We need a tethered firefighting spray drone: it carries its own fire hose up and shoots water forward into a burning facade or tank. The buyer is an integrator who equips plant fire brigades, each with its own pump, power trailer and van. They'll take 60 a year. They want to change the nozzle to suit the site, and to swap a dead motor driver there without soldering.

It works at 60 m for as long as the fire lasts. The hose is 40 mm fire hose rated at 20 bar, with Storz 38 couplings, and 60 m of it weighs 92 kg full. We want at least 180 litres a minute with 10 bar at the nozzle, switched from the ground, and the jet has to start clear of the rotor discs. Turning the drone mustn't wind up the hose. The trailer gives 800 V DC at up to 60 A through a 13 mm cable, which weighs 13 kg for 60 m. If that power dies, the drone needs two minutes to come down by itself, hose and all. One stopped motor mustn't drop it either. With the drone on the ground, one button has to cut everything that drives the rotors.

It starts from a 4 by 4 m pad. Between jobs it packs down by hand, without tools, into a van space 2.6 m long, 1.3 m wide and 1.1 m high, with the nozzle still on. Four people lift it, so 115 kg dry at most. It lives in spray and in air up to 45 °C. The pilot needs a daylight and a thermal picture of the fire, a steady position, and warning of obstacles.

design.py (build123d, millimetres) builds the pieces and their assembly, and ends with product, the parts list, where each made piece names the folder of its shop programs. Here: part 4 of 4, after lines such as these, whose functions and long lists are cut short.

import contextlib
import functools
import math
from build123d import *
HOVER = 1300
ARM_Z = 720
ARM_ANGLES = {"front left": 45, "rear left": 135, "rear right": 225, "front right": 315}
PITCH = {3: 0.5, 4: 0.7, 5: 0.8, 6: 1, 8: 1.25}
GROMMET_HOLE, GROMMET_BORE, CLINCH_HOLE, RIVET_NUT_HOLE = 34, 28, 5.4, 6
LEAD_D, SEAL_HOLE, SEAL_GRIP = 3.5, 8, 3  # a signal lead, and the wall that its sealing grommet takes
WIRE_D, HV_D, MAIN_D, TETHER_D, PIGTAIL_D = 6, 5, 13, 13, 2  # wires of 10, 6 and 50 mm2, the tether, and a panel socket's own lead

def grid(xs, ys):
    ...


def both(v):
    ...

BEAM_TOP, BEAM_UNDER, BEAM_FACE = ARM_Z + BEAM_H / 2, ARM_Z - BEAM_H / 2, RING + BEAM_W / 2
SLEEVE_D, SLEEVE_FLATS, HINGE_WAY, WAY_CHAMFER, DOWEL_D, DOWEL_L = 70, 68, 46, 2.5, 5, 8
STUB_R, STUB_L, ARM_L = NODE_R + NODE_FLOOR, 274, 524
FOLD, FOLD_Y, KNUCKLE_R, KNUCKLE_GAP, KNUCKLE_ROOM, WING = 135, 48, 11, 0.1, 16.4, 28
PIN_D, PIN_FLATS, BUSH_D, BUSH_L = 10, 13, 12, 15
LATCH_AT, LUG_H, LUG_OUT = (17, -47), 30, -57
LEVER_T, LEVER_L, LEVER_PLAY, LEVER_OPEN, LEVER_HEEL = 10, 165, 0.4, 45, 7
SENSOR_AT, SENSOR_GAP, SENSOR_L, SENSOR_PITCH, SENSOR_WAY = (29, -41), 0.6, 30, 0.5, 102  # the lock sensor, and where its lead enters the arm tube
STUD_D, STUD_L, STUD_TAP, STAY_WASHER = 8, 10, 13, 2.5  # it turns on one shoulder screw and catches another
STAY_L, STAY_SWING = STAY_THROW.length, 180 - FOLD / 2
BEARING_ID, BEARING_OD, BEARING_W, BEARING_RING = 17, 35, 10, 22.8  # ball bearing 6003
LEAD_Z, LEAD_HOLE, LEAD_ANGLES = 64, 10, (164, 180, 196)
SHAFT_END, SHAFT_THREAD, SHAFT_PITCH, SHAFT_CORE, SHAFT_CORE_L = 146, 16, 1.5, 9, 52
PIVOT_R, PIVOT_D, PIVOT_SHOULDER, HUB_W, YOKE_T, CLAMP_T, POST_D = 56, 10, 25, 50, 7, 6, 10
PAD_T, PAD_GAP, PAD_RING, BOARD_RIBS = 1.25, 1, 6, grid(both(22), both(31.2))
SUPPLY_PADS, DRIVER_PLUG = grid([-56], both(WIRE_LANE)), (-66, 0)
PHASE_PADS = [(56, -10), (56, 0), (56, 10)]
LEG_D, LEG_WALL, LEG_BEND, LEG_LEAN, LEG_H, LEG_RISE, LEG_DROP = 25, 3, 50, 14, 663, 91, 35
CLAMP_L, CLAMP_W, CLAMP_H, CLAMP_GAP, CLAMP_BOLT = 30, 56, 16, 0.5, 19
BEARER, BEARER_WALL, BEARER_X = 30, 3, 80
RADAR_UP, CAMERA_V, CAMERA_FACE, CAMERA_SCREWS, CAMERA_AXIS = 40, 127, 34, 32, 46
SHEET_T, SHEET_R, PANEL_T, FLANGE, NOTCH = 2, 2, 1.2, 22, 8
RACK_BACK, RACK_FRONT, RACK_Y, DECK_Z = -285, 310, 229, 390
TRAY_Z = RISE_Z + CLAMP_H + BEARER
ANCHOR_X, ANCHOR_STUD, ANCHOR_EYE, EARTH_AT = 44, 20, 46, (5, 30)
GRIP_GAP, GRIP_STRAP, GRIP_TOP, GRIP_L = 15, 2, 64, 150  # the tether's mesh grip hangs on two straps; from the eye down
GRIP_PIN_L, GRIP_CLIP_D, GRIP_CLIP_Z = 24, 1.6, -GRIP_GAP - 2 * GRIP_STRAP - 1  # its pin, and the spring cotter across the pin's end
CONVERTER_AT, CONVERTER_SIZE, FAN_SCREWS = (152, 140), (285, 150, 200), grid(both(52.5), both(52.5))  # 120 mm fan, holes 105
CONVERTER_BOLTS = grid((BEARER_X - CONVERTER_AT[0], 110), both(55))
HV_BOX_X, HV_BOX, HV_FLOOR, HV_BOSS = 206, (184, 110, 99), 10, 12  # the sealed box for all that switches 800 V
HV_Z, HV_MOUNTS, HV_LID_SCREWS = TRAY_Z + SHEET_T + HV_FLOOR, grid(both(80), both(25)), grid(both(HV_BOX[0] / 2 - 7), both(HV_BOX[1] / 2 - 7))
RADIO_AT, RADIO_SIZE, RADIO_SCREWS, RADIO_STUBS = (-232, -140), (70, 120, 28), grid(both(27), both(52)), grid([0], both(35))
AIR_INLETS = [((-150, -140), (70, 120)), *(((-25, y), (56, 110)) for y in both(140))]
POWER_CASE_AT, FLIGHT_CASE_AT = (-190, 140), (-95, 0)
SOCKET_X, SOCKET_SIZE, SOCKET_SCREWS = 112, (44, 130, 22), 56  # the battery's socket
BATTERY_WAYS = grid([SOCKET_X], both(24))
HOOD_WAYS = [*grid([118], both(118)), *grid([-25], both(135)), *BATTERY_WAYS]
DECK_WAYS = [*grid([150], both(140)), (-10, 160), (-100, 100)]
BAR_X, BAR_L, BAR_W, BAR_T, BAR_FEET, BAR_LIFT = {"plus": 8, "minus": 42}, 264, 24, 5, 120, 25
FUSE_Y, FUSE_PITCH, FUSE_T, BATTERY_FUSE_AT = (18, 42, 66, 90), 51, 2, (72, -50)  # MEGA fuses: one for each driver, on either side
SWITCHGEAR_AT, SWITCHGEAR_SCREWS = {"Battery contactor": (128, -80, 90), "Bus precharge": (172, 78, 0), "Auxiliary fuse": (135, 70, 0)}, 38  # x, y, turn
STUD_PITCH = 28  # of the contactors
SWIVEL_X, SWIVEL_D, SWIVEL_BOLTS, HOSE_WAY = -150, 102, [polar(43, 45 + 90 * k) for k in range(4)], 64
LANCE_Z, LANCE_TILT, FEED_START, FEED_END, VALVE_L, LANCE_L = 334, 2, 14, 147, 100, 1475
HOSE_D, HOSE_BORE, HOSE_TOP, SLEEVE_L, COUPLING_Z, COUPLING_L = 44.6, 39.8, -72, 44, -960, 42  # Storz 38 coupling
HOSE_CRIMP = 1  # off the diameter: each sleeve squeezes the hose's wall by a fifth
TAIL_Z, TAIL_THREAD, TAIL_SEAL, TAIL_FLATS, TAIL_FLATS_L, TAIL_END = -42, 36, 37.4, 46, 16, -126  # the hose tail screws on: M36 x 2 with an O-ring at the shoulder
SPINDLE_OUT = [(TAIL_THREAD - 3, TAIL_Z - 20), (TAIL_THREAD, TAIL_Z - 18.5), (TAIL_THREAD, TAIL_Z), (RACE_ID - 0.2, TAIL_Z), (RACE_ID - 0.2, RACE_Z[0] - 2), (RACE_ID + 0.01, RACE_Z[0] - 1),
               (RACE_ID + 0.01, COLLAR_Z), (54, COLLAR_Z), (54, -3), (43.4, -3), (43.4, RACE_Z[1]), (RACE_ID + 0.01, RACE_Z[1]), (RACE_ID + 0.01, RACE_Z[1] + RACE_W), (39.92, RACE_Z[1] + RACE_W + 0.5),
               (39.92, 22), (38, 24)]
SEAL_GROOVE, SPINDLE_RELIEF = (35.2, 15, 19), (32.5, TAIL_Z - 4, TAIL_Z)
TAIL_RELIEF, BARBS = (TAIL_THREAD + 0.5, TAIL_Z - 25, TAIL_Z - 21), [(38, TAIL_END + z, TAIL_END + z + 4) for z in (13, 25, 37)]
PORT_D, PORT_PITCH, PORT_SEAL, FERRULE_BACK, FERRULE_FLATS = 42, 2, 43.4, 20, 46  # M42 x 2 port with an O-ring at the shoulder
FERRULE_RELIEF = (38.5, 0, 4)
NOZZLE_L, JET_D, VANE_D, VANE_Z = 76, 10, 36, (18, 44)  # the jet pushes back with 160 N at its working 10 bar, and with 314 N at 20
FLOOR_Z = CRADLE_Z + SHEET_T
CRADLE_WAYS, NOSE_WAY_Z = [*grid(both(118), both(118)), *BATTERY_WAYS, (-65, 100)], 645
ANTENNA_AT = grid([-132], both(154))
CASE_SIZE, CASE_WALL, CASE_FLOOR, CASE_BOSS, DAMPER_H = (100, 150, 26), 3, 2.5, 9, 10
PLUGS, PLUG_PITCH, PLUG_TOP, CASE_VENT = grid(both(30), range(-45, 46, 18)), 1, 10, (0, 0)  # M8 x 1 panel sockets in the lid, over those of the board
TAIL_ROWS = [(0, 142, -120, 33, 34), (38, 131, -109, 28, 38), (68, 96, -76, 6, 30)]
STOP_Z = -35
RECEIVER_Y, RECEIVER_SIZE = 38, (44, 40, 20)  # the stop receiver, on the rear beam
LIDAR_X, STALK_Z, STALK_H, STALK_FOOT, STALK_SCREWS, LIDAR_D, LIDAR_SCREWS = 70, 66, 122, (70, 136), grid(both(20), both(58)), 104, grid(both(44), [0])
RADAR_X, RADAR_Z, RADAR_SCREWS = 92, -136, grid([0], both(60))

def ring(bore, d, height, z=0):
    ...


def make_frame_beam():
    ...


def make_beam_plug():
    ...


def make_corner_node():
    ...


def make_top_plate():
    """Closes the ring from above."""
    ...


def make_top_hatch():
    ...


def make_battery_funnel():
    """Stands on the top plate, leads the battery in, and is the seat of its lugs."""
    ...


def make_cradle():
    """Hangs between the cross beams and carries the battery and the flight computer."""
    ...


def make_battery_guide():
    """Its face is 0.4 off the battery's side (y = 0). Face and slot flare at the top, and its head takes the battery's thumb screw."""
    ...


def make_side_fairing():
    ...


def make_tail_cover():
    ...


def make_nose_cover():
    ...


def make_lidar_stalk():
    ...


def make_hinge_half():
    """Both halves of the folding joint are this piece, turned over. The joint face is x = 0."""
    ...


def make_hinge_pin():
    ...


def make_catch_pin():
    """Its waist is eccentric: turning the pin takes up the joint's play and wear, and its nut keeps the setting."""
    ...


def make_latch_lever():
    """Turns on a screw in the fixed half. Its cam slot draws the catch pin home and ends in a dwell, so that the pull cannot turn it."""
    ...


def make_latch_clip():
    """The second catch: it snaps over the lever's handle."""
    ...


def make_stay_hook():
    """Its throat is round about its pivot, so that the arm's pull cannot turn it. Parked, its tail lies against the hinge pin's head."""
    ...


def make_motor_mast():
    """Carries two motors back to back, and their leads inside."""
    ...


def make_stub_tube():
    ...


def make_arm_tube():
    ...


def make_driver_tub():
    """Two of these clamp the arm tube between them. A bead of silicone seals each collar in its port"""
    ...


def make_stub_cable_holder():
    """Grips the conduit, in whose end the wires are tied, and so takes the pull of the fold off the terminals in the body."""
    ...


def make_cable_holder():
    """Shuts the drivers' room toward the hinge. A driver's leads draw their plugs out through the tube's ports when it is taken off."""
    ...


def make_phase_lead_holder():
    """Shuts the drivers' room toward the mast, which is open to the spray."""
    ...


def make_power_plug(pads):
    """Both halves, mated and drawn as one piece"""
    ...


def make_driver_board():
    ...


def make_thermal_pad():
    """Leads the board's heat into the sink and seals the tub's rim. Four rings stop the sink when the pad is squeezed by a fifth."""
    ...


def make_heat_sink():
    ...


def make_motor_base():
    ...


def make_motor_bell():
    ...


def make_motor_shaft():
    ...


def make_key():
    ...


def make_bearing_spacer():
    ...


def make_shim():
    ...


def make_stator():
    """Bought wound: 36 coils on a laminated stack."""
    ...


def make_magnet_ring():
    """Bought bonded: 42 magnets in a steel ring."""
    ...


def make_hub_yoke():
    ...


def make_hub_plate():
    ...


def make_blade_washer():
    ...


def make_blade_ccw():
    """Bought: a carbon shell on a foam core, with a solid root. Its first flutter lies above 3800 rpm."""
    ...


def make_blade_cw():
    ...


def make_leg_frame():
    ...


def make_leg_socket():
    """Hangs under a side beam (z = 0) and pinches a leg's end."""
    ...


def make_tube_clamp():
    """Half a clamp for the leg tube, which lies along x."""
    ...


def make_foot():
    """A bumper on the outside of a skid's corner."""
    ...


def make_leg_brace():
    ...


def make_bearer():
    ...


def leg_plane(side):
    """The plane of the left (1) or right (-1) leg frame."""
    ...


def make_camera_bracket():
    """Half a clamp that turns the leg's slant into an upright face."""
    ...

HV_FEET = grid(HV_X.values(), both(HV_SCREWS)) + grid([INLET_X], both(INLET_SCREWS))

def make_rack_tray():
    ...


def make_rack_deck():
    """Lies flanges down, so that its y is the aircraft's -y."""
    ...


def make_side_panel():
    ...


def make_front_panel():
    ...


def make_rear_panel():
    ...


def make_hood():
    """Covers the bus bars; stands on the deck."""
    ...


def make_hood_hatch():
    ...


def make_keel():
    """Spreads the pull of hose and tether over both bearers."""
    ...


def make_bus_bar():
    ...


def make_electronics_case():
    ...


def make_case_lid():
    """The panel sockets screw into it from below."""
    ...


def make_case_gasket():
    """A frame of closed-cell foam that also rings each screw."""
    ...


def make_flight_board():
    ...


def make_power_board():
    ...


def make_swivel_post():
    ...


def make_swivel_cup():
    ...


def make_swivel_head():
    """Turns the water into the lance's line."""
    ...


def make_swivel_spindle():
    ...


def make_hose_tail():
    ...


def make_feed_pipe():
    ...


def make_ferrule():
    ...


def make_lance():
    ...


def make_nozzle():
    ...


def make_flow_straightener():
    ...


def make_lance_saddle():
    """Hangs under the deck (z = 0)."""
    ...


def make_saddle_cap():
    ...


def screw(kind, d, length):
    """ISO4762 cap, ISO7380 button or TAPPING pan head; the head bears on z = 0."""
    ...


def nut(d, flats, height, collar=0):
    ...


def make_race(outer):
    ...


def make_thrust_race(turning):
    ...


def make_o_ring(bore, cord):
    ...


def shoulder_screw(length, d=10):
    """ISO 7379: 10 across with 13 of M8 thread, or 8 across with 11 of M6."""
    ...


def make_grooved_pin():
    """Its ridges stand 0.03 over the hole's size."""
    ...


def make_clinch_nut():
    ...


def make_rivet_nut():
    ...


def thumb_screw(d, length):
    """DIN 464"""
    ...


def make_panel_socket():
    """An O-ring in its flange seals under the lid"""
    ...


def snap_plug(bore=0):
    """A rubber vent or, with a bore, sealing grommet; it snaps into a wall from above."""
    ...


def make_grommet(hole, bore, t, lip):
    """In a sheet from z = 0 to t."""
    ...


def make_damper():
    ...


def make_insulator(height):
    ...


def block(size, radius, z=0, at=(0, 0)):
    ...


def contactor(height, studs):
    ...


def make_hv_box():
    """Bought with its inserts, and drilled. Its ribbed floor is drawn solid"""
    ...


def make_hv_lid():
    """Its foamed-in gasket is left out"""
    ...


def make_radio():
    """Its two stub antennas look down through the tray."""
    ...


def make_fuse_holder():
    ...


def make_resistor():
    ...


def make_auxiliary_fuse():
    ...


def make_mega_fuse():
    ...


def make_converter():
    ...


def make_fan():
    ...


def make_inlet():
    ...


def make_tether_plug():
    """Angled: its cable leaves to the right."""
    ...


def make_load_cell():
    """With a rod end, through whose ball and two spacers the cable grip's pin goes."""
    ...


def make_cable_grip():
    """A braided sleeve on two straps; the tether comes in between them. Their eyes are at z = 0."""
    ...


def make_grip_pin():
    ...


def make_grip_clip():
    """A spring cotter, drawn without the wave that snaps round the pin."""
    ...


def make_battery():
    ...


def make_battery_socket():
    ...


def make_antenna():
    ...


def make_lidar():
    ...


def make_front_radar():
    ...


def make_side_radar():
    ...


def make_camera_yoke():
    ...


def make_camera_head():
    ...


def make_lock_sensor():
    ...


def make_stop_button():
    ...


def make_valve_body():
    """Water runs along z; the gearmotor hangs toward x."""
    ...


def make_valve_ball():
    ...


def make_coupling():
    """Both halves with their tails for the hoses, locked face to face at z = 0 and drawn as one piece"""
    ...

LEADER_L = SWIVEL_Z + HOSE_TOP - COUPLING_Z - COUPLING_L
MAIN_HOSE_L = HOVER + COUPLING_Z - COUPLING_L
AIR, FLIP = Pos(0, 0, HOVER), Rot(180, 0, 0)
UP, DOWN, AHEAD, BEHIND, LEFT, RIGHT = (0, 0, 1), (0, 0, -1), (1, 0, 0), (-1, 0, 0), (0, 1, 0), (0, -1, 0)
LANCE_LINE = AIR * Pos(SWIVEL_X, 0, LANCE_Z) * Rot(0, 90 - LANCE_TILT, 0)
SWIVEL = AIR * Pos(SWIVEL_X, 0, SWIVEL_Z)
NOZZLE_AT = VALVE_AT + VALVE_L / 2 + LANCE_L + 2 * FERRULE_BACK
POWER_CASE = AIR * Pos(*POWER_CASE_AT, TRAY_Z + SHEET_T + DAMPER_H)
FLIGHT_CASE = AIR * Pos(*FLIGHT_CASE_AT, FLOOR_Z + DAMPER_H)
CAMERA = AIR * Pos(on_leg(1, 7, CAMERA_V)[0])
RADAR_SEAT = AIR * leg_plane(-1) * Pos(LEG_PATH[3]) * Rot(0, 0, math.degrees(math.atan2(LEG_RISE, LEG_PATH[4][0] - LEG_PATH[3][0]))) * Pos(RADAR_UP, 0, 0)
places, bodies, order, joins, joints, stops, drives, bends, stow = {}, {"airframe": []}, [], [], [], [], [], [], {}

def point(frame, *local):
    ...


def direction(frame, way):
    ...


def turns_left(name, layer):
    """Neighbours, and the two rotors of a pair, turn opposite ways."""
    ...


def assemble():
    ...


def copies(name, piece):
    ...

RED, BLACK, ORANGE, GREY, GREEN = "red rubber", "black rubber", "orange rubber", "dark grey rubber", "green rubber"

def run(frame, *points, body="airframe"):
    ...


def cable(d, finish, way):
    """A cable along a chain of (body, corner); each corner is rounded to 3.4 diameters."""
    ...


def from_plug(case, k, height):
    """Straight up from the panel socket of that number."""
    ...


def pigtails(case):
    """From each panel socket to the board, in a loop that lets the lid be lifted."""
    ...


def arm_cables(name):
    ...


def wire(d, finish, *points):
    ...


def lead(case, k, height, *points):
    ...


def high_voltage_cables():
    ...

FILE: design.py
def bus_cables():
    bar, terminals = DECK_Z + BAR_LIFT + BAR_T + 7, TRAY_Z + SHEET_T + CONVERTER_SIZE[2] + 8
    (main_x, main_y, _), (charge_x, charge_y, _), (aux_x, aux_y, _) = SWITCHGEAR_AT.values()
    plus, minus, fuse_x, fuse_y = *BAR_X.values(), *BATTERY_FUSE_AT
    stud, near, far = DECK_Z + 40, main_y + STUD_PITCH / 2, main_y - STUD_PITCH / 2
    for side in (1, -1):
        x, y, half = DECK_WAYS[0][0], side * CONVERTER_AT[1], side * MAIN_D / 2
        yield wire(MAIN_D, RED, (x, y + half, terminals), (x, y + half, bar + 16), (minus, y + half, bar + 16), (plus, side * BAR_FEET, bar + 4))
        yield wire(MAIN_D, BLACK, (x, y - half, terminals), (x, y - half, bar + 14), (minus, side * BAR_FEET, bar + 4))
        rear = CONVERTER_AT[0] - CONVERTER_SIZE[0] / 2
        yield wire(3, BLACK, (rear, y, 330), (rear - 20, y, 330), (rear - 20, y, TRAY_Z + SHEET_T + 160))
        yield lead(POWER_CASE, 8 + (side > 0), 290, (-90, POWER_CASE_AT[1] + 9 * side, 290), (-90, y + 45, 290), (-60, y + 45, 340), (rear, y + 45, 340))
        # the battery's poles, two cables each
        (x, right), (_, left) = BATTERY_WAYS
        yield wire(MAIN_D, RED, (x, right + half, FLOOR_Z + 3), (x, right + half, 472), (fuse_x, fuse_y + FUSE_PITCH / 2 + half, bar + 6))
        yield wire(MAIN_D, BLACK, (x, left + half, FLOOR_Z + 3), (x, left + half, 472), (minus, half, bar + 4))
        yield wire(MAIN_D, RED, (fuse_x, fuse_y - FUSE_PITCH / 2 + half, bar + 7), (main_x, near + half, stud + 6))
        yield wire(MAIN_D, RED, (main_x, far + half, stud + 6), (fuse_x - 10, -106 + half, bar + 24), (plus, half - BAR_FEET, bar + 6))
    for y, e in ((near, -1), (far, 1)):
        yield wire(3, RED, (main_x, y, stud), (main_x, y, stud + 20), (charge_x + 5 * e, y + 30, stud + 20), (charge_x + 5 * e, charge_y + 20 * e, stud + 20), (charge_x + 5 * e, charge_y + 20 * e, DECK_Z + 18))
    yield wire(LEAD_D, GREY, (charge_x + 8, charge_y - 30, DECK_Z + 12), (charge_x + 8, -40, DECK_Z + 12), (main_x + 28, near, DECK_Z + 12))
    for finish, e, end in ((RED, -14, (main_x - 4, near, stud)), (RED, 0, (plus, 0, bar)), (BLACK, 14, (minus, BAR_FEET, bar))):
        yield wire(3, finish, (aux_x, aux_y + e, DECK_Z + 18), (aux_x, aux_y + e, 446), (*end[:2], 446), end)
    # both boards are fed twice: from the battery and from the bars
    (x, y), hood, cradle = DECK_WAYS[2], HOOD_WAYS[3], CRADLE_WAYS[-1]
    for n, e in enumerate(both(4)):
        out = [(aux_x - 9, aux_y + 12 + e, DECK_Z + 6), (90, aux_y + 12 + e, DECK_Z + 6), (75, 146 + e, DECK_Z + 14)]
        yield lead(POWER_CASE, 4 + n, 356 + e, (x + e, y - 4, 356 + e), (x + e, y - 4, DECK_Z + 17), *reversed(out))
        up = [(hood[0] + 2.5 * e, hood[1] - 3, DECK_Z + 24), (hood[0] + 2.5 * e, hood[1] - 3, 528), (cradle[0] + 7, cradle[1] + e, 574), (cradle[0] + 7, cradle[1] + e, 700 + e)]
        yield lead(FLIGHT_CASE, 1 + 2 * n, 700 + e, *reversed(up), *[(px, py, pz + 4) for px, py, pz in reversed(out)])
    yield lead(POWER_CASE, 11, 366, (x, y + 6, 366), (x, y + 6, DECK_Z + 16), (charge_x + 8, 172, DECK_Z + 12), (charge_x + 8, charge_y + 30, DECK_Z + 12))


def signal_cables():
    floor, (inlet_x, inlet_y) = TRAY_Z + SHEET_T, AIR_INLETS[0][0]
    (x, y), (cx, cy) = DECK_WAYS[3], CRADLE_WAYS[-1]
    rising = lambda dx, dy, start, end: [(x + dx, y + dy, start), (x + dx, y + dy, 420), (cx + dx, cy + dy, 570), (cx + dx, cy + dy, end)]
    radio = lambda e, z: [(RADIO_AT[0], RADIO_AT[1] + e, floor + RADIO_SIZE[2]), (RADIO_AT[0], RADIO_AT[1] + e, z)]
    to_nose = lambda side, e, end_x, end_z: [(-35, side * 140, NOSE_WAY_Z + e), (158, side * 140, NOSE_WAY_Z + e), (158, side * 5, NOSE_WAY_Z + e), (end_x - e, side * 5, NOSE_WAY_Z + e), (end_x - e, side * 5, end_z)]
    lidar, radar = (BEAM_FACE + LIDAR_X, ARM_Z + STALK_Z + STALK_H), (BEAM_FACE + RADAR_X, ARM_Z + RADAR_Z)
    button = -BEAM_FACE - TAIL_ROWS[-1][0] + 34

    def to_camera(e):
        along_skid = run(AIR * leg_plane(1), (110, LEG_RISE, 46 + e), (135, LEG_RISE, 15 + e), (215, 2, 15 + e), (282, 6, 15 + e), (318, 70, 24 + e))
        return run(AIR, (-42, 170 - e, 108), (BEARER_X + 20, 170 - e, 108)) + along_skid + run(CAMERA, (CAMERA_FACE - 8, -52, e), (CAMERA_FACE + 10, -41, e))

    # power board
    yield lead(POWER_CASE, 0, 236, (-180, 80, 236), (-42, 100, 236), (-42, 100, 132), (ANCHOR_X - 12, 9, 132))
    yield lead(POWER_CASE, 1, 250, (-215, -60, 250), (inlet_x, inlet_y - 20, 250), (inlet_x, inlet_y - 20, 100), (-240, -380, 70), tuple(Vector(point(RADAR_SEAT, -30, 26, CLAMP_H + 12)) - Vector(0, 0, HOVER)))
    yield lead(POWER_CASE, 2, 340, *rising(-7, -4, 340, 662), (-158, 90, 662), (-158, 0, NOSE_WAY_Z), (-218, 0, NOSE_WAY_Z), (-236, 0, ARM_Z + STOP_Z), (button, 0, ARM_Z + STOP_Z))
    yield wire(LEAD_D, GREY, (button, -5, ARM_Z + STOP_Z), (button + 18, -5, ARM_Z + STOP_Z), (button + 18, -RECEIVER_Y, ARM_Z + STOP_Z), (button + 18, -RECEIVER_Y, ARM_Z - RECEIVER_SIZE[1] / 2))  # on to the stop receiver
    yield cable(LEAD_D, GREY, from_plug(POWER_CASE, 3, 346) + run(AIR, *rising(-7, 4, 346, 690)) + from_plug(FLIGHT_CASE, 4, 690)[::-1])  # trunk
    yield lead(POWER_CASE, 6, 270, (-60, 40, 270), (-20, 0, 270), (31.5, 0, 270))
    yield cable(LEAD_D, GREY, from_plug(POWER_CASE, 10, 245) + run(AIR, (-42, 170, 245)) + to_camera(0))
    # radio
    yield cable(LEAD_D, GREY, run(AIR, *radio(40, 320), (-215, 70, 320), *rising(0, -8, 320, 710)) + from_plug(FLIGHT_CASE, 2, 710)[::-1])
    yield wire(LEAD_D, GREY, *radio(20, 328), (-215, 70, 328), *rising(0, 8, 328, NOSE_WAY_Z + 5), *to_nose(1, 5, *lidar))
    yield cable(LEAD_D, GREY, run(AIR, *radio(0, 200), (inlet_x, inlet_y + 20, 200), (inlet_x, inlet_y + 20, 108), (-42, -80, 108)) + to_camera(4))
    # flight board
    for k, (x, y) in zip((7, 10), ANTENNA_AT):
        yield lead(FLIGHT_CASE, k, 705, (-90, y, 705), (x, y, 705), (x, y, BEAM_TOP - 8.5))
    for k, side, end in ((9, 1, lidar), (8, -1, radar)):
        yield lead(FLIGHT_CASE, k, 690, (-35, side * 40, 690), *to_nose(side, 0, *end))
    yield from (*pigtails(FLIGHT_CASE), *pigtails(POWER_CASE))


# ---------------------------------------------------------------- what is made, and what is bought
MADE = {
    ("aluminium 6061-T6", "#1e2022 anodised"): ["Frame beam", "Beam plug", "Corner node", "Motor mast", "Motor base", "Motor bell", "Heat sink", "Leg frame", "Leg socket", "Tube clamp", "Leg brace",
                                                        "Bearer", "Electronics case", "Swivel post", "Swivel cup", "Swivel head", "Hose tail", "Feed pipe", "Ferrule", "Lance", "Nozzle"],
    ("aluminium 7075-T6", "#1e2022 anodised"): ["Hinge half", "Latch lever", "Stay hook", "Hub yoke", "Hub plate", "Keel"],
    ("aluminium 5052-H32", "#26282b paint"): ["Top plate", "Top hatch", "Cradle", "Rack tray", "Rack deck", "Side panel", "Front panel", "Rear panel", "Hood", "Hood hatch", "Case lid"],
    ("stainless steel 303", "stainless steel"): ["Motor shaft", "Bearing spacer", "Swivel spindle"],
    ("stainless steel 420", "stainless steel"): ["Hinge pin", "Catch pin"],  # bar as sold hardened and tempered, 1.4021 QT800
    ("stainless steel 304", "stainless steel"): ["Shim"],
    ("stainless spring steel 301", "stainless steel"): ["Latch clip"],
    ("copper", "copper"): ["Bus bar"],
    ("PA12", "#3b3f44 plastic"): ["Nose cover", "Tail cover", "Side fairing", "Lidar stalk"],
    ("PA12", "black plastic"): ["Battery guide", "Battery funnel", "Camera bracket", "Lance saddle", "Saddle cap", "Flow straightener"],
    ("PA6-GF30 V0", "black plastic"): ["Driver tub"],
    ("acetal (POM)", "black plastic"): ["Blade washer"],
    ("rubber EPDM", "black rubber"): ["Foot", "Stub cable holder", "Cable holder", "Phase lead holder"],
    ("foam", "black rubber"): ["Case gasket"],
    ("silicone", "grey rubber"): ["Thermal pad"],
    ("FR4", "green plastic"): ["Driver board", "Flight board", "Power board"],
}


def thread(d, start, end, male=False, pitch=None):
    return {"male": male, "d": d, "pitch": pitch or PITCH[d], "from": list(start), "to": list(end)}


def taps(d, points, z0, z1):
    return [thread(d, (*p, z0), (*p, z1)) for p in points]


def unit(name, grams, finish="black plastic", material="PA6-GF30", **more):
    return {"bought": name, "grams": grams, "finish": finish, "material": material, **more}


def bought():
    """Everything that is sold as such. Screws and nuts are stainless A2; those without a lock nut go in with thread locker."""
    steel, light = dict(finish="stainless steel", material="stainless steel 304"), dict(material="aluminium 6061-T6")
    rubber = dict(finish="black rubber", material="rubber EPDM")
    motor, hose = "frameless outrunner motor 15518, 36N42P, 53 rpm/V, 58 V, 3.6 kW rated and 7.2 kW peak", "fire hose 40 mm 20 bar"
    valve, camera = "ball valve DN32 PN25, M42x2 ports, with gear motor actuator 12 V 8 W, CAN and outlet pressure sensor", "zoom and thermal camera on a tilt servo motor, 12 V 9 W, CAN and Ethernet"
    tether, race = "locking tether connector 1000 V 63 A IP67 with earth and interlock", "ball bearing 6808-2RS 40x52x7, stainless"
    thrust, box = "thrust ball bearing 51108 40x60x13", "IP67 enclosure {}x{}x{} with brass inserts".format(*HV_BOX)
    l, _, h = CONVERTER_SIZE
    pieces = {
        "Stub tube": unit(f"carbon fibre tube 60x56x{STUB_L}, cut and drilled", 155, "#1c1d1f plastic", "carbon fibre"),
        "Arm tube": unit(f"carbon fibre tube 60x56x{ARM_L}, cut and drilled", 283, "#1c1d1f plastic", "carbon fibre"),
        "Stator": unit(motor, 1180, "copper", "electrical steel M270-35A"),
        "Magnet ring": unit(motor, 462, "zinc steel", "mild steel S235"),
        **{f"Blade {hand}": unit(f"carbon folding propeller blade 62 inch {hand}, balanced in pairs", 200, "#2b2d30 plastic", "carbon fibre") for hand in ("CW", "CCW")},
        "Motor bearing inner ring": {"bought": "BEARING 6003"}, "Motor bearing outer ring": {"bought": "BEARING 6003"},
        "Swivel bearing inner ring": unit(race, 12, **steel), "Swivel bearing outer ring": unit(race, 21, **steel),
        "Thrust bearing shaft washer": unit(thrust, 75, **steel), "Thrust bearing housing washer": unit(thrust, 45, **steel),
        "Grooved pin": unit(f"grooved pin with round head ISO 8746 {DOWEL_D}x{DOWEL_L}", 2, **steel),
        "Stay screw": unit(f"shoulder screw ISO 7379 {STUD_D}x{STUD_L} M6", 11, threads=[thread(6, (0, 0, -STUD_L), (0, 0, -STUD_L - 11), True)], **steel),
        "Stay washer": unit(f"rubber washer {STUD_D}x13x{STAY_WASHER}", 0.3, **rubber),
        "Pad ring": unit("support washer DIN 988 S 3x6x1", 0.2, **steel),
        "Key": unit("parallel key DIN 6885 A 5x5x14", 2, **steel),
        "Shaft nut": {"bought": "ISO10511 M16x1.5", **steel}, "Antenna nut": {"bought": "ISO4035 M12x1", **steel},
        "Hinge bush": unit("plain bush 10x12x15, bronze", 4, "bronze", "phosphor bronze"),
        "Pin washer": unit("thick washer DIN 7349 M8", 9, **steel), "Insert": {"bought": "INSERT M6x10"},
        "Swivel seal": {"bought": "ORING 35x3", **rubber}, "Port seal": {"bought": "ORING 38x3", **rubber}, "Tail seal": {"bought": "ORING 32x3", **rubber},
        "Lock sensor": unit("inductive sensor M5x0.5, 1.5 mm on all metals, 10 to 30 V", 4, threads=[thread(5, (0, 0, SENSOR_L - 4), (0, 0, 0), True, SENSOR_PITCH)], **steel),
        "Sensor nut": unit("jam nut M5x0.5, 7 across flats", 0.5, threads=[thread(5, (0, 0, 0), (0, 0, 2.5), pitch=SENSOR_PITCH)], **steel),
        "Thumb screw": unit("knurled thumb screw DIN 464 M6x30", 30, threads=[thread(6, (0, 0, 0), (0, 0, -30), True)], **steel),
        "Hatch screw": unit("knurled thumb screw DIN 464 M4x8", 8, threads=[thread(4, (0, 0, 0), (0, 0, -8), True)], **steel),
        "Clinch nut": {"bought": "CLINCH M4"}, "Rivet nut": unit("thin-head rivet nut M4", 1.3, threads=[thread(4, (0, 0, 0.5), (0, 0, -10))], **steel),
        "Lead grommet": unit("rubber grommet for a 10 hole", 0.6, **rubber), "Wire grommet": unit("IP67 grommet for an 8 hole and a 5 wire", 0.3, **rubber),
        "Sealing grommet": unit("IP67 grommet for an 8 hole and a 3.5 lead", 0.4, **rubber), "Vent plug": unit("IP67 membrane vent for an 8 hole", 0.4, **rubber),
        "Grommet": unit("rubber grommet for a 34 hole", 5, **rubber),
        "Panel socket": unit("IP67 panel socket M8 with lead and JST GH plug", 6, "zinc steel", "brass", threads=[thread(SEAL_HOLE, (0, 0, 0), (0, 0, PLUG_TOP), True, PLUG_PITCH)]),
        "Supply plug": unit("keyed bullet plug pair, 2 poles, 80 A and 150 A peak", 20), "Phase plug": unit("keyed bullet plug pair, 3 poles, 100 A and 180 A peak", 28),
        "Damper": unit("rubber bobbin mount 11x10 M4", 4, threads=[thread(4, (0, 0, 0), (0, 0, 5)), thread(4, (0, 0, DAMPER_H), (0, 0, DAMPER_H + 6), True)], **rubber),
        "Converter": unit("isolated DC/DC converter 800 V to 58 V 18 kW, trimmed, current limited, ORed output, IP67", 6000, "aluminium", **light,
                          threads=taps(6, CONVERTER_BOLTS, 0, 14) + [thread(4, (-l / 2, y, h / 2 + z), (10 - l / 2, y, h / 2 + z)) for y, z in FAN_SCREWS]),
        "Fan": unit("fan 120x38 48 V 30 W IP68 with guard", 290),
        "High-voltage box": unit(box, 330, "grey plastic", "PC-ABS V0", threads=taps(4, HV_LID_SCREWS, HV_BOX[2], HV_BOX[2] - 10) + taps(4, HV_MOUNTS, 0, 8)
                                 + taps(4, [(x - HV_BOX_X, y) for x, y in HV_FEET], HV_FLOOR, HV_FLOOR - 8)),
        "High-voltage lid": unit(box, 72, "grey plastic", "PC-ABS V0"),
        "Contactor": unit("sealed two-pole DC contactor 1000 V 63 A, 12 V coil 2 W", 300),
        "Tether fuse": unit("two fuses 1000 V DC 63 A in a touch-safe holder", 130),
        "Precharge resistor": unit("two-pole precharge module 1000 V, 470 ohm, 12 V control", 70, "aluminium", **light),
        "Battery contactor": unit("sealed latching DC contactor 80 V 700 A with terminal caps, 12 V close and trip coils", 400),
        "Bus precharge": unit("precharge module 80 V, 22 ohm, 12 V control", 70, "aluminium", **light),
        "Arm fuse": unit("MEGA fuse 70 V 100 A", 15), "Battery fuse": unit("bolt-down fuse 80 V 800 A, 51 pitch", 20),
        "Auxiliary fuse": unit("four fuses 80 V 5 A in a terminal block with a minus rail", 40),
        "Radio": unit("IP67 radio link for commands, telemetry, RTK corrections and video, serial and two Ethernet ports, 12 V 8 W", 240, threads=taps(4, RADIO_SCREWS, 0, 8), **light),
        "Cable grip": unit("double-eye mesh cable grip for a 13 cable", 40, **steel),
        "Grip pin": unit(f"clevis pin with head 6x{GRIP_PIN_L}, with a {GRIP_CLIP_D} hole", 6, **steel), "Grip clip": unit(f"spring cotter {GRIP_CLIP_D}", 0.7, **steel),
        "Tether inlet": unit(tether, 95), "Tether plug": unit(tether, 110),
        "Load cell": unit("tension load cell 100 kg M8 with rod end", 120, threads=[thread(8, (0, 0, 0), (0, 0, ANCHOR_STUD), True)], **steel),
        "Battery": unit("lithium battery 52 V 41 Ah, 57.4 V full, with protection board and thermistor", 14700, "#3b3f44 plastic", "PC-ABS V0"),
        "Battery socket": unit("blind-mate battery socket 60 V 700 A", 220, threads=taps(4, grid([0], both(SOCKET_SCREWS)), 0, 10)),
        "Antenna": unit("GNSS RTK antenna with receiver and compass, 12 V 1 W", 60, "#3b3f44 plastic", "ASA", threads=[thread(12, (0, 0, 0), (0, 0, -10), True, 1)]),
        "Lidar": unit("360 degree lidar 100 m, 12 V 10 W, points on Ethernet and nearest distances on a serial port", 560, threads=taps(4, LIDAR_SCREWS, 0, 9), **light),
        "Front radar": unit("millimetre-wave radar, 12 V 6 W", 320),
        "Side radar": unit("millimetre-wave radar puck, 12 V 3 W", 130, threads=taps(5, grid([0], both(CLAMP_BOLT)), 0, 13)),
        "Camera yoke": unit(camera, 140, **light), "Camera head": unit(camera, 260, **light),
        "Stop button": unit("latching stop button 22 mm IP67, 1 NC and 1 NO", 40, "red plastic", threads=[thread(22, (0, 0, 0), (0, 0, -13), True, 1)]),
        "Button nut": unit("ring nut M22x1", 3, threads=[thread(22, (0, 0, 0), (0, 0, 5), pitch=1)]),
        "Stop receiver": unit("coded radio receiver with guarded hand-held stop button, 12 V 0.5 W, 1 NC and 1 NO latching contact that hold without a signal", 50),
        "Valve body": unit(valve, 780, threads=[thread(PORT_D, (0, 0, s * (VALVE_L / 2 - 4.5)), (0, 0, s * (VALVE_L / 2 - 21)), pitch=PORT_PITCH) for s in (-1, 1)], **light),
        "Valve ball": unit(valve, 210, **steel),
        "Leader hose": unit(f"{hose}, 1.1 m", 320, "#77756f rubber", "rubber EPDM"), "Main hose": unit(f"{hose}, from the pump", 85, "#77756f rubber", "rubber EPDM"),
        "Hose coupling": unit("Storz 38 coupling, both halves", 500, "#26282b paint", **light), "Hose sleeve": unit("crimp sleeve for 40 mm hose", 29, "#26282b paint", **light),
    }
    for name, length in (("Pivot screw", PIVOT_SHOULDER), ("Latch screw", LUG_H)):
        pieces[name] = unit(f"shoulder screw ISO 7379 10x{length} M8", 15 + 0.6 * length, threads=[thread(8, (0, 0, -length), (0, 0, -length - 13), True)], **steel)
    for name, height in (("Bar insulator", BAR_LIFT), ("Fuse insulator", BAR_LIFT + BAR_T)):
        pieces[name] = unit(f"standoff insulator M6x{height}", 20, "red plastic", "bakelite", threads=[thread(6, (0, 0, height), (0, 0, height - 12)), thread(6, (0, 0, 0), (0, 0, -10), True)])
    for name in places:
        kind, _, size = name.rpartition(" ")
        if standard := {"Cap screw": "ISO4762", "Button screw": "ISO7380", "Tapping screw": "TAPPING", "Lock nut": "ISO10511"}.get(kind):
            pieces[name] = {"bought": f"{standard} {size}", **steel}
    return pieces


def made():
    pieces = {name: {"folder": name.lower().replace(" ", "_"), "material": material, "finish": finish} for (material, finish), names in MADE.items() for name in names}
    pieces["Latch clip"]["flexible"] = True
    pieces["Ferrule"]["threads"] = [thread(PORT_D, (0, 0, FERRULE_RELIEF[2]), (0, 0, 18), True, PORT_PITCH)]
    pieces["Nozzle"]["threads"] = [thread(PORT_D, (0, 0, 5), (0, 0, 19), False, PORT_PITCH)]
    pieces["Swivel spindle"]["threads"] = [thread(TAIL_THREAD, (0, 0, SPINDLE_RELIEF[1]), (0, 0, SPINDLE_OUT[0][1]), True, PORT_PITCH)]
    pieces["Hose tail"]["threads"] = [thread(TAIL_THREAD, (0, 0, TAIL_Z - 5), (0, 0, TAIL_RELIEF[2]), False, PORT_PITCH)]
    return pieces


def show():
    rotors = {f"{name} {layer} rotor": 1 if turns_left(name, layer) else -1 for name in ARM_ANGLES for layer in ("upper", "lower")}
    stowed = {joint: angle for angles in stow.values() for joint, angle in angles.items()}
    spin = lambda turns: {rotor: way * 360 * turns for rotor, way in rotors.items()}
    return [{"move": {**spin(1), "valve": 90}, "seconds": 0.8, "steady": True},
            {"move": {**spin(4), "valve": 0, "camera tilt": 60, "swivel": 90}, "seconds": 1.8, "steady": True},
            {"move": {**{rotor: angle + stowed[rotor] for rotor, angle in spin(5).items()}, "valve": 90, "camera tilt": 0}, "seconds": 0.9},
            {"move": {**{j: angle for j, angle in stowed.items() if j not in rotors}, **{f"{name} latch": LEVER_OPEN for name in ARM_ANGLES}}, "seconds": 1},
            {"move": {f"{name} fold": FOLD for name in ARM_ANGLES}, "seconds": 1.3},
            {"move": {f"{name} stay": STAY_SWING for name in ARM_ANGLES}, "seconds": 0.5}]


if __name__ == "__main__":
    assemble()
    assembly = Compound(children=[
        *copies("Rack tray", make_rack_tray()),  # Rack tray
        *copies("Clinch nut", make_clinch_nut()),  # Clinch nut
        *copies("Bearer", make_bearer()),  # Bearer
        *copies("Keel", make_keel()),  # Keel
        *copies("Load cell", make_load_cell()),  # Load cell
        *copies("Cable grip", make_cable_grip()),  # Cable grip
        *copies("Grip pin", make_grip_pin()),  # Grip pin
        *copies("Grip clip", make_grip_clip()),  # Grip clip
        *copies("High-voltage box", make_hv_box()),  # High-voltage box
        *copies("High-voltage lid", make_hv_lid()),  # High-voltage lid
        *copies("Wire grommet", snap_plug(HV_D)),  # Wire grommet
        *copies("Tether inlet", make_inlet()),  # Tether inlet
        *copies("Tether fuse", make_fuse_holder()),  # Tether fuse
        *copies("Contactor", contactor(52, grid(both(STUD_PITCH / 2), both(STUD_PITCH / 2)))),  # Contactor
        *copies("Precharge resistor", make_resistor()),  # Precharge resistor
        *copies("Radio", make_radio()),  # Radio
        *copies("Electronics case", make_electronics_case()),  # Electronics case
        *copies("Power board", make_power_board()),  # Power board
        *copies("Case gasket", make_case_gasket()),  # Case gasket
        *copies("Case lid", make_case_lid()),  # Case lid
        *copies("Vent plug", snap_plug()),  # Vent plug
        *copies("Sealing grommet", snap_plug(LEAD_D)),  # Sealing grommet
        *copies("Panel socket", make_panel_socket()),  # Panel socket
        *copies("Damper", make_damper()),  # Damper
        *copies("Converter", make_converter()),  # Converter
        *copies("Fan", make_fan()),  # Fan
        *copies("Swivel post", make_swivel_post()),  # Swivel post
        *copies("Swivel cup", make_swivel_cup()),  # Swivel cup
        *copies("Swivel spindle", make_swivel_spindle()),  # Swivel spindle
        *copies("Thrust bearing shaft washer", make_thrust_race(turning=True)),  # Thrust bearing shaft washer
        *copies("Thrust bearing housing washer", make_thrust_race(turning=False)),  # Thrust bearing housing washer
        *copies("Swivel bearing inner ring", make_race(outer=False)),  # Swivel bearing inner ring
        *copies("Swivel bearing outer ring", make_race(outer=True)),  # Swivel bearing outer ring
        *copies("Swivel seal", make_o_ring(35, 3)),  # Swivel seal
        *copies("Tail seal", make_o_ring(32, 3)),  # Tail seal
        *copies("Feed pipe", make_feed_pipe()),  # Feed pipe
        *copies("Swivel head", make_swivel_head()),  # Swivel head
        *copies("Ferrule", make_ferrule()),  # Ferrule
        *copies("Port seal", make_o_ring(38, 3)),  # Port seal
        *copies("Valve body", make_valve_body()),  # Valve body
        *copies("Valve ball", make_valve_ball()),  # Valve ball
        *copies("Lance", make_lance()),  # Lance
        *copies("Nozzle", make_nozzle()),  # Nozzle
        *copies("Flow straightener", make_flow_straightener()),  # Flow straightener
        *copies("Lance saddle", make_lance_saddle()),  # Lance saddle
        *copies("Saddle cap", make_saddle_cap()),  # Saddle cap
        *copies("Rack deck", make_rack_deck()),  # Rack deck
        *copies("Grommet", make_grommet(GROMMET_HOLE, GROMMET_BORE, SHEET_T, 3)),  # Grommet
        *copies("Bar insulator", make_insulator(BAR_LIFT)),  # Bar insulator
        *copies("Fuse insulator", make_insulator(BAR_LIFT + BAR_T)),  # Fuse insulator
        *copies("Bus bar", make_bus_bar()),  # Bus bar
        *copies("Arm fuse", make_mega_fuse()),  # Arm fuse
        *copies("Battery fuse", make_mega_fuse()),  # Battery fuse
        *copies("Battery contactor", contactor(30, grid(both(STUD_PITCH / 2), [0]))),  # Battery contactor
        *copies("Bus precharge", make_resistor()),  # Bus precharge
        *copies("Auxiliary fuse", make_auxiliary_fuse()),  # Auxiliary fuse
        *copies("Rear panel", make_rear_panel()),  # Rear panel
        *copies("Front panel", make_front_panel()),  # Front panel
        *copies("Side panel", make_side_panel()),  # Side panel
        *copies("Hood", make_hood()),  # Hood
        *copies("Hood hatch", make_hood_hatch()),  # Hood hatch
        *copies("Hatch screw", thumb_screw(4, 8)),  # Hatch screw
        *copies("Leg frame", make_leg_frame()),  # Leg frame
        *copies("Leg socket", make_leg_socket()),  # Leg socket
        *copies("Foot", make_foot()),  # Foot
        *copies("Tube clamp", make_tube_clamp()),  # Tube clamp
        *copies("Leg brace", make_leg_brace()),  # Leg brace
        *copies("Side radar", make_side_radar()),  # Side radar
        *copies("Camera bracket", make_camera_bracket()),  # Camera bracket
        *copies("Camera yoke", make_camera_yoke()),  # Camera yoke
        *copies("Camera head", make_camera_head()),  # Camera head
        *copies("Frame beam", make_frame_beam()),  # Frame beam
        *copies("Beam plug", make_beam_plug()),  # Beam plug
        *copies("Rivet nut", make_rivet_nut()),  # Rivet nut
        *copies("Corner node", make_corner_node()),  # Corner node
        *copies("Cradle", make_cradle()),  # Cradle
        *copies("Flight board", make_flight_board()),  # Flight board
        *copies("Battery socket", make_battery_socket()),  # Battery socket
        *copies("Battery guide", make_battery_guide()),  # Battery guide
        *copies("Insert", ring(6, 7, 10, -10)),  # Insert
        *copies("Top plate", make_top_plate()),  # Top plate
        *copies("Top hatch", make_top_hatch()),  # Top hatch
        *copies("Battery funnel", make_battery_funnel()),  # Battery funnel
        *copies("Antenna", make_antenna()),  # Antenna
        *copies("Antenna nut", nut(12, 18, 6)),  # Antenna nut
        *copies("Nose cover", make_nose_cover()),  # Nose cover
        *copies("Front radar", make_front_radar()),  # Front radar
        *copies("Lidar stalk", make_lidar_stalk()),  # Lidar stalk
        *copies("Lidar", make_lidar()),  # Lidar
        *copies("Stop receiver", block(RECEIVER_SIZE, 3)),  # Stop receiver
        *copies("Tail cover", make_tail_cover()),  # Tail cover
        *copies("Stop button", make_stop_button()),  # Stop button
        *copies("Button nut", nut(22, 26, 5)),  # Button nut
        *copies("Side fairing", make_side_fairing()),  # Side fairing
        *copies("Stub tube", make_stub_tube()),  # Stub tube
        *copies("Stub cable holder", make_stub_cable_holder()),  # Stub cable holder
        *copies("Hinge half", make_hinge_half()),  # Hinge half
        *copies("Hinge bush", ring(PIN_D, BUSH_D + 0.03, BUSH_L)),  # Hinge bush
        *copies("Grooved pin", make_grooved_pin()),  # Grooved pin
        *copies("Hinge pin", make_hinge_pin()),  # Hinge pin
        *copies("Pin washer", ring(8.4, 21, 4)),  # Pin washer
        *copies("Arm tube", make_arm_tube()),  # Arm tube
        *copies("Latch clip", make_latch_clip()),  # Latch clip
        *copies("Catch pin", make_catch_pin()),  # Catch pin
        *copies("Latch lever", make_latch_lever()),  # Latch lever
        *copies("Latch screw", shoulder_screw(LUG_H)),  # Latch screw
        *copies("Lock sensor", make_lock_sensor()),  # Lock sensor
        *copies("Sensor nut", nut(5, 7, 2.5)),  # Sensor nut
        *copies("Stay hook", make_stay_hook()),  # Stay hook
        *copies("Stay screw", shoulder_screw(STUD_L, STUD_D)),  # Stay screw
        *copies("Stay washer", ring(STUD_D, 13, STAY_WASHER)),  # Stay washer
        *copies("Cable holder", make_cable_holder()),  # Cable holder
        *copies("Phase lead holder", make_phase_lead_holder()),  # Phase lead holder
        *copies("Supply plug", make_power_plug(SUPPLY_PADS)),  # Supply plug
        *copies("Phase plug", make_power_plug(PHASE_PADS)),  # Phase plug
        *copies("Motor mast", make_motor_mast()),  # Motor mast
        *copies("Driver tub", make_driver_tub()),  # Driver tub
        *copies("Driver board", make_driver_board()),  # Driver board
        *copies("Thermal pad", make_thermal_pad()),  # Thermal pad
        *copies("Pad ring", ring(3, PAD_RING, PAD_GAP)),  # Pad ring
        *copies("Heat sink", make_heat_sink()),  # Heat sink
        *copies("Motor base", make_motor_base()),  # Motor base
        *copies("Lead grommet", make_grommet(LEAD_HOLE, 7, 6, 1.2)),  # Lead grommet
        *copies("Stator", make_stator()),  # Stator
        *copies("Motor bearing inner ring", ring(BEARING_ID, BEARING_RING, BEARING_W)),  # Motor bearing inner ring
        *copies("Motor bearing outer ring", ring(BEARING_RING + 0.1, BEARING_OD, BEARING_W)),  # Motor bearing outer ring
        *copies("Bearing spacer", make_bearing_spacer()),  # Bearing spacer
        *copies("Motor shaft", make_motor_shaft()),  # Motor shaft
        *copies("Shim", make_shim()),  # Shim
        *copies("Key", make_key()),  # Key
        *copies("Motor bell", make_motor_bell()),  # Motor bell
        *copies("Magnet ring", make_magnet_ring()),  # Magnet ring
        *copies("Shaft nut", nut(SHAFT_THREAD, 24, 14.8, 4.8)),  # Shaft nut
        *copies("Hub yoke", make_hub_yoke()),  # Hub yoke
        *copies("Blade washer", make_blade_washer()),  # Blade washer
        *copies("Blade CW", make_blade_cw()),  # Blade CW
        *copies("Hub plate", make_hub_plate()),  # Hub plate
        *copies("Pivot screw", shoulder_screw(PIVOT_SHOULDER)),  # Pivot screw
        *copies("Blade CCW", make_blade_ccw()),  # Blade CCW
        *copies("Battery", make_battery()),  # Battery
        *copies("Thumb screw", thumb_screw(6, 30)),  # Thumb screw
        *copies("Tether plug", make_tether_plug()),  # Tether plug
        *copies("Hose coupling", make_coupling()),  # Hose coupling
        *copies("Main hose", ring(HOSE_BORE, HOSE_D, MAIN_HOSE_L)),  # Main hose
        *copies("Hose sleeve", ring(HOSE_D - HOSE_CRIMP, 47, SLEEVE_L)),  # Hose sleeve
        *copies("Leader hose", ring(HOSE_BORE, HOSE_D, LEADER_L)),  # Leader hose
        *copies("Hose tail", make_hose_tail()),  # Hose tail
        *copies("Button screw M3x4", screw("ISO7380", 3, 4)),  # Button screw M3x4
        *copies("Button screw M4x6", screw("ISO7380", 4, 6)),  # Button screw M4x6
        *copies("Button screw M4x10", screw("ISO7380", 4, 10)),  # Button screw M4x10
        *copies("Cap screw M3x6", screw("ISO4762", 3, 6)),  # Cap screw M3x6
        *copies("Cap screw M3x8", screw("ISO4762", 3, 8)),  # Cap screw M3x8
        *copies("Cap screw M4x8", screw("ISO4762", 4, 8)),  # Cap screw M4x8
        *copies("Cap screw M4x10", screw("ISO4762", 4, 10)),  # Cap screw M4x10
        *copies("Cap screw M4x12", screw("ISO4762", 4, 12)),  # Cap screw M4x12
        *copies("Cap screw M4x16", screw("ISO4762", 4, 16)),  # Cap screw M4x16
        *copies("Cap screw M4x45", screw("ISO4762", 4, 45)),  # Cap screw M4x45
        *copies("Cap screw M5x16", screw("ISO4762", 5, 16)),  # Cap screw M5x16
        *copies("Cap screw M5x30", screw("ISO4762", 5, 30)),  # Cap screw M5x30
        *copies("Cap screw M5x40", screw("ISO4762", 5, 40)),  # Cap screw M5x40
        *copies("Cap screw M5x45", screw("ISO4762", 5, 45)),  # Cap screw M5x45
        *copies("Cap screw M5x80", screw("ISO4762", 5, 80)),  # Cap screw M5x80
        *copies("Cap screw M6x12", screw("ISO4762", 6, 12)),  # Cap screw M6x12
        *copies("Cap screw M6x16", screw("ISO4762", 6, 16)),  # Cap screw M6x16
        *copies("Cap screw M6x20", screw("ISO4762", 6, 20)),  # Cap screw M6x20
        *copies("Cap screw M6x25", screw("ISO4762", 6, 25)),  # Cap screw M6x25
        *copies("Cap screw M6x30", screw("ISO4762", 6, 30)),  # Cap screw M6x30
        *copies("Cap screw M6x70", screw("ISO4762", 6, 70)),  # Cap screw M6x70
        *copies("Cap screw M6x75", screw("ISO4762", 6, 75)),  # Cap screw M6x75
        *copies("Tapping screw 2.9x9.5", screw("TAPPING", 2.9, 9.5)),  # Tapping screw 2.9x9.5
        *copies("Tapping screw 2.9x16", screw("TAPPING", 2.9, 16)),  # Tapping screw 2.9x16
        *copies("Tapping screw 4.2x13", screw("TAPPING", 4.2, 13)),  # Tapping screw 4.2x13
        *copies("Tapping screw 4.2x16", screw("TAPPING", 4.2, 16)),  # Tapping screw 4.2x16
        *copies("Tapping screw 4.8x32", screw("TAPPING", 4.8, 32)),  # Tapping screw 4.8x32
        *copies("Lock nut M4", nut(4, 7, 3.2, 1.8)),  # Lock nut M4
        *copies("Lock nut M5", nut(5, 8, 4.7, 1.5)),  # Lock nut M5
        *copies("Lock nut M6", nut(6, 10, 5.2, 1.8)),  # Lock nut M6

        *copies("Lock nut M8", nut(8, 13, 6.8, 2.4)),  # Lock nut M8
    ])
    product = {
        "name": "Tethered firefighting spray drone",
        "yearly": 60,
        "pieces": made() | bought(),
        "bodies": bodies, "joins": joins, "joints": joints, "stops": stops, "bends": bends, "drives": drives,
        "tools": [{"on": "Hose tail-1", "at": point(SWIVEL, 0, 0, TAIL_END), "payload_kg": 92},  # 60 m of hose, 17 kg, and its water, 75 kg
                  {"on": "Cable grip-1", "at": point(AIR, ANCHOR_X, 0, TRAY_Z + SHEET_T - ANCHOR_EYE - GRIP_TOP), "payload_kg": 13}],  # 60 m of tether
        "balances": True,
        "stands": False,
        # Rails
        #   800 V DC, 42 A in hover: tether > inlet > two 63 A fuses > two-pole contactor, all in the sealed box > both converters, orange 6 mm2.
        #     The tether's earth core goes to a stud in the keel, and on to both converters' cases
        #   58 V, 550 A with 206 kg in hover (31.5 of 36 kW): both converters, trimmed to the full battery's 57.4 V > bus bars, 50 mm2 a cable. No switch lies between
        #   The battery floats on the bars through its 800 A fuse and a latching contactor, 2 x 50 mm2 a pole. It is kept full, takes up surges and braking,
        #     gives what the peak needs beyond the converters (1080 A in all, for seconds), and lands the aircraft if the tether fails (610 A)
        #   58 V, 69 A a driver in hover and 135 A at peak: a 100 A slow fuse of its own > a pair of 10 mm2 wires > plug > driver board > plug > three phase leads to its stator
        #   12 V: each board has two fused feeds, one from the battery and one from the bars, and three 1 A converters: radio 0.7 A, lidar 0.8 A, other sensors 0.7 A;
        #     camera 0.8 A, valve and side radar 0.9 A, contactors and stop receiver 0.8 A. Each lead that leaves a case with 12 V has a resettable fuse
        #   5 V: two converters of its own for the flight computer, either of which is enough
        #   3.3 V: made on each board. Each converter feeds its own fan.
        #   Each contactor has a precharge module across it, which passes the coil's current on once the far side is charged.
        #   Heavy cables end in crimped lugs (DIN 46234) under their screws, and leads in screwed M8 plugs; those lugs and plugs are left out
        # Signals
        #   radio: commands, RTK corrections and telemetry on a serial lead to the flight board; the camera's video and the lidar's points on two Ethernet leads
        #   flight board: a lead to each arm with CAN, a backup PWM line for each driver, and the lock sensor; two antennas, lidar, front radar, radio; CAN in the trunk to the power board
        #   power board: both converters and contactors, load cell, valve, camera, side radar, stop button. The drivers sense rotor angle from the windings, and brake by shorting them.
        #   The stop button opens the tether contactor's coil and trips the battery contactor, with no controller between, and so cuts the 800 V and all eight drives.
        #   The stop receiver's contacts, wired with the button's, do the same for the hand-held button. The tether plug's interlock lies in the tether contactor's coil. A controller's reset leaves the battery on.
        "cables": [*(one for name in ARM_ANGLES for one in arm_cables(name)), *high_voltage_cables(), *bus_cables(), *signal_cables()],
        "order": order,
        "show": show(),
        "spec": {
            "grams": 88000,
            "loads": [{"on": "Hose tail-1", "newtons": 900, "way": DOWN}, {"on": "Load cell-1", "newtons": 130, "way": DOWN},
                      {"on": "Nozzle-1", "newtons": 314, "way": direction(LANCE_LINE, DOWN)}, {"in": "Lance-1", "bar": 20}],
            "volts": 800, "watts": 36000,
            "flows": [{"of": "water", "bar": 20, "in": [SWIVEL_X, 0, 10], "out": point(LANCE_LINE, 0, 0, NOZZLE_AT + NOZZLE_L - 3), "open": {"valve": 0}, "shut": {"valve": 90}, "bore": JET_D}],
        },
    }
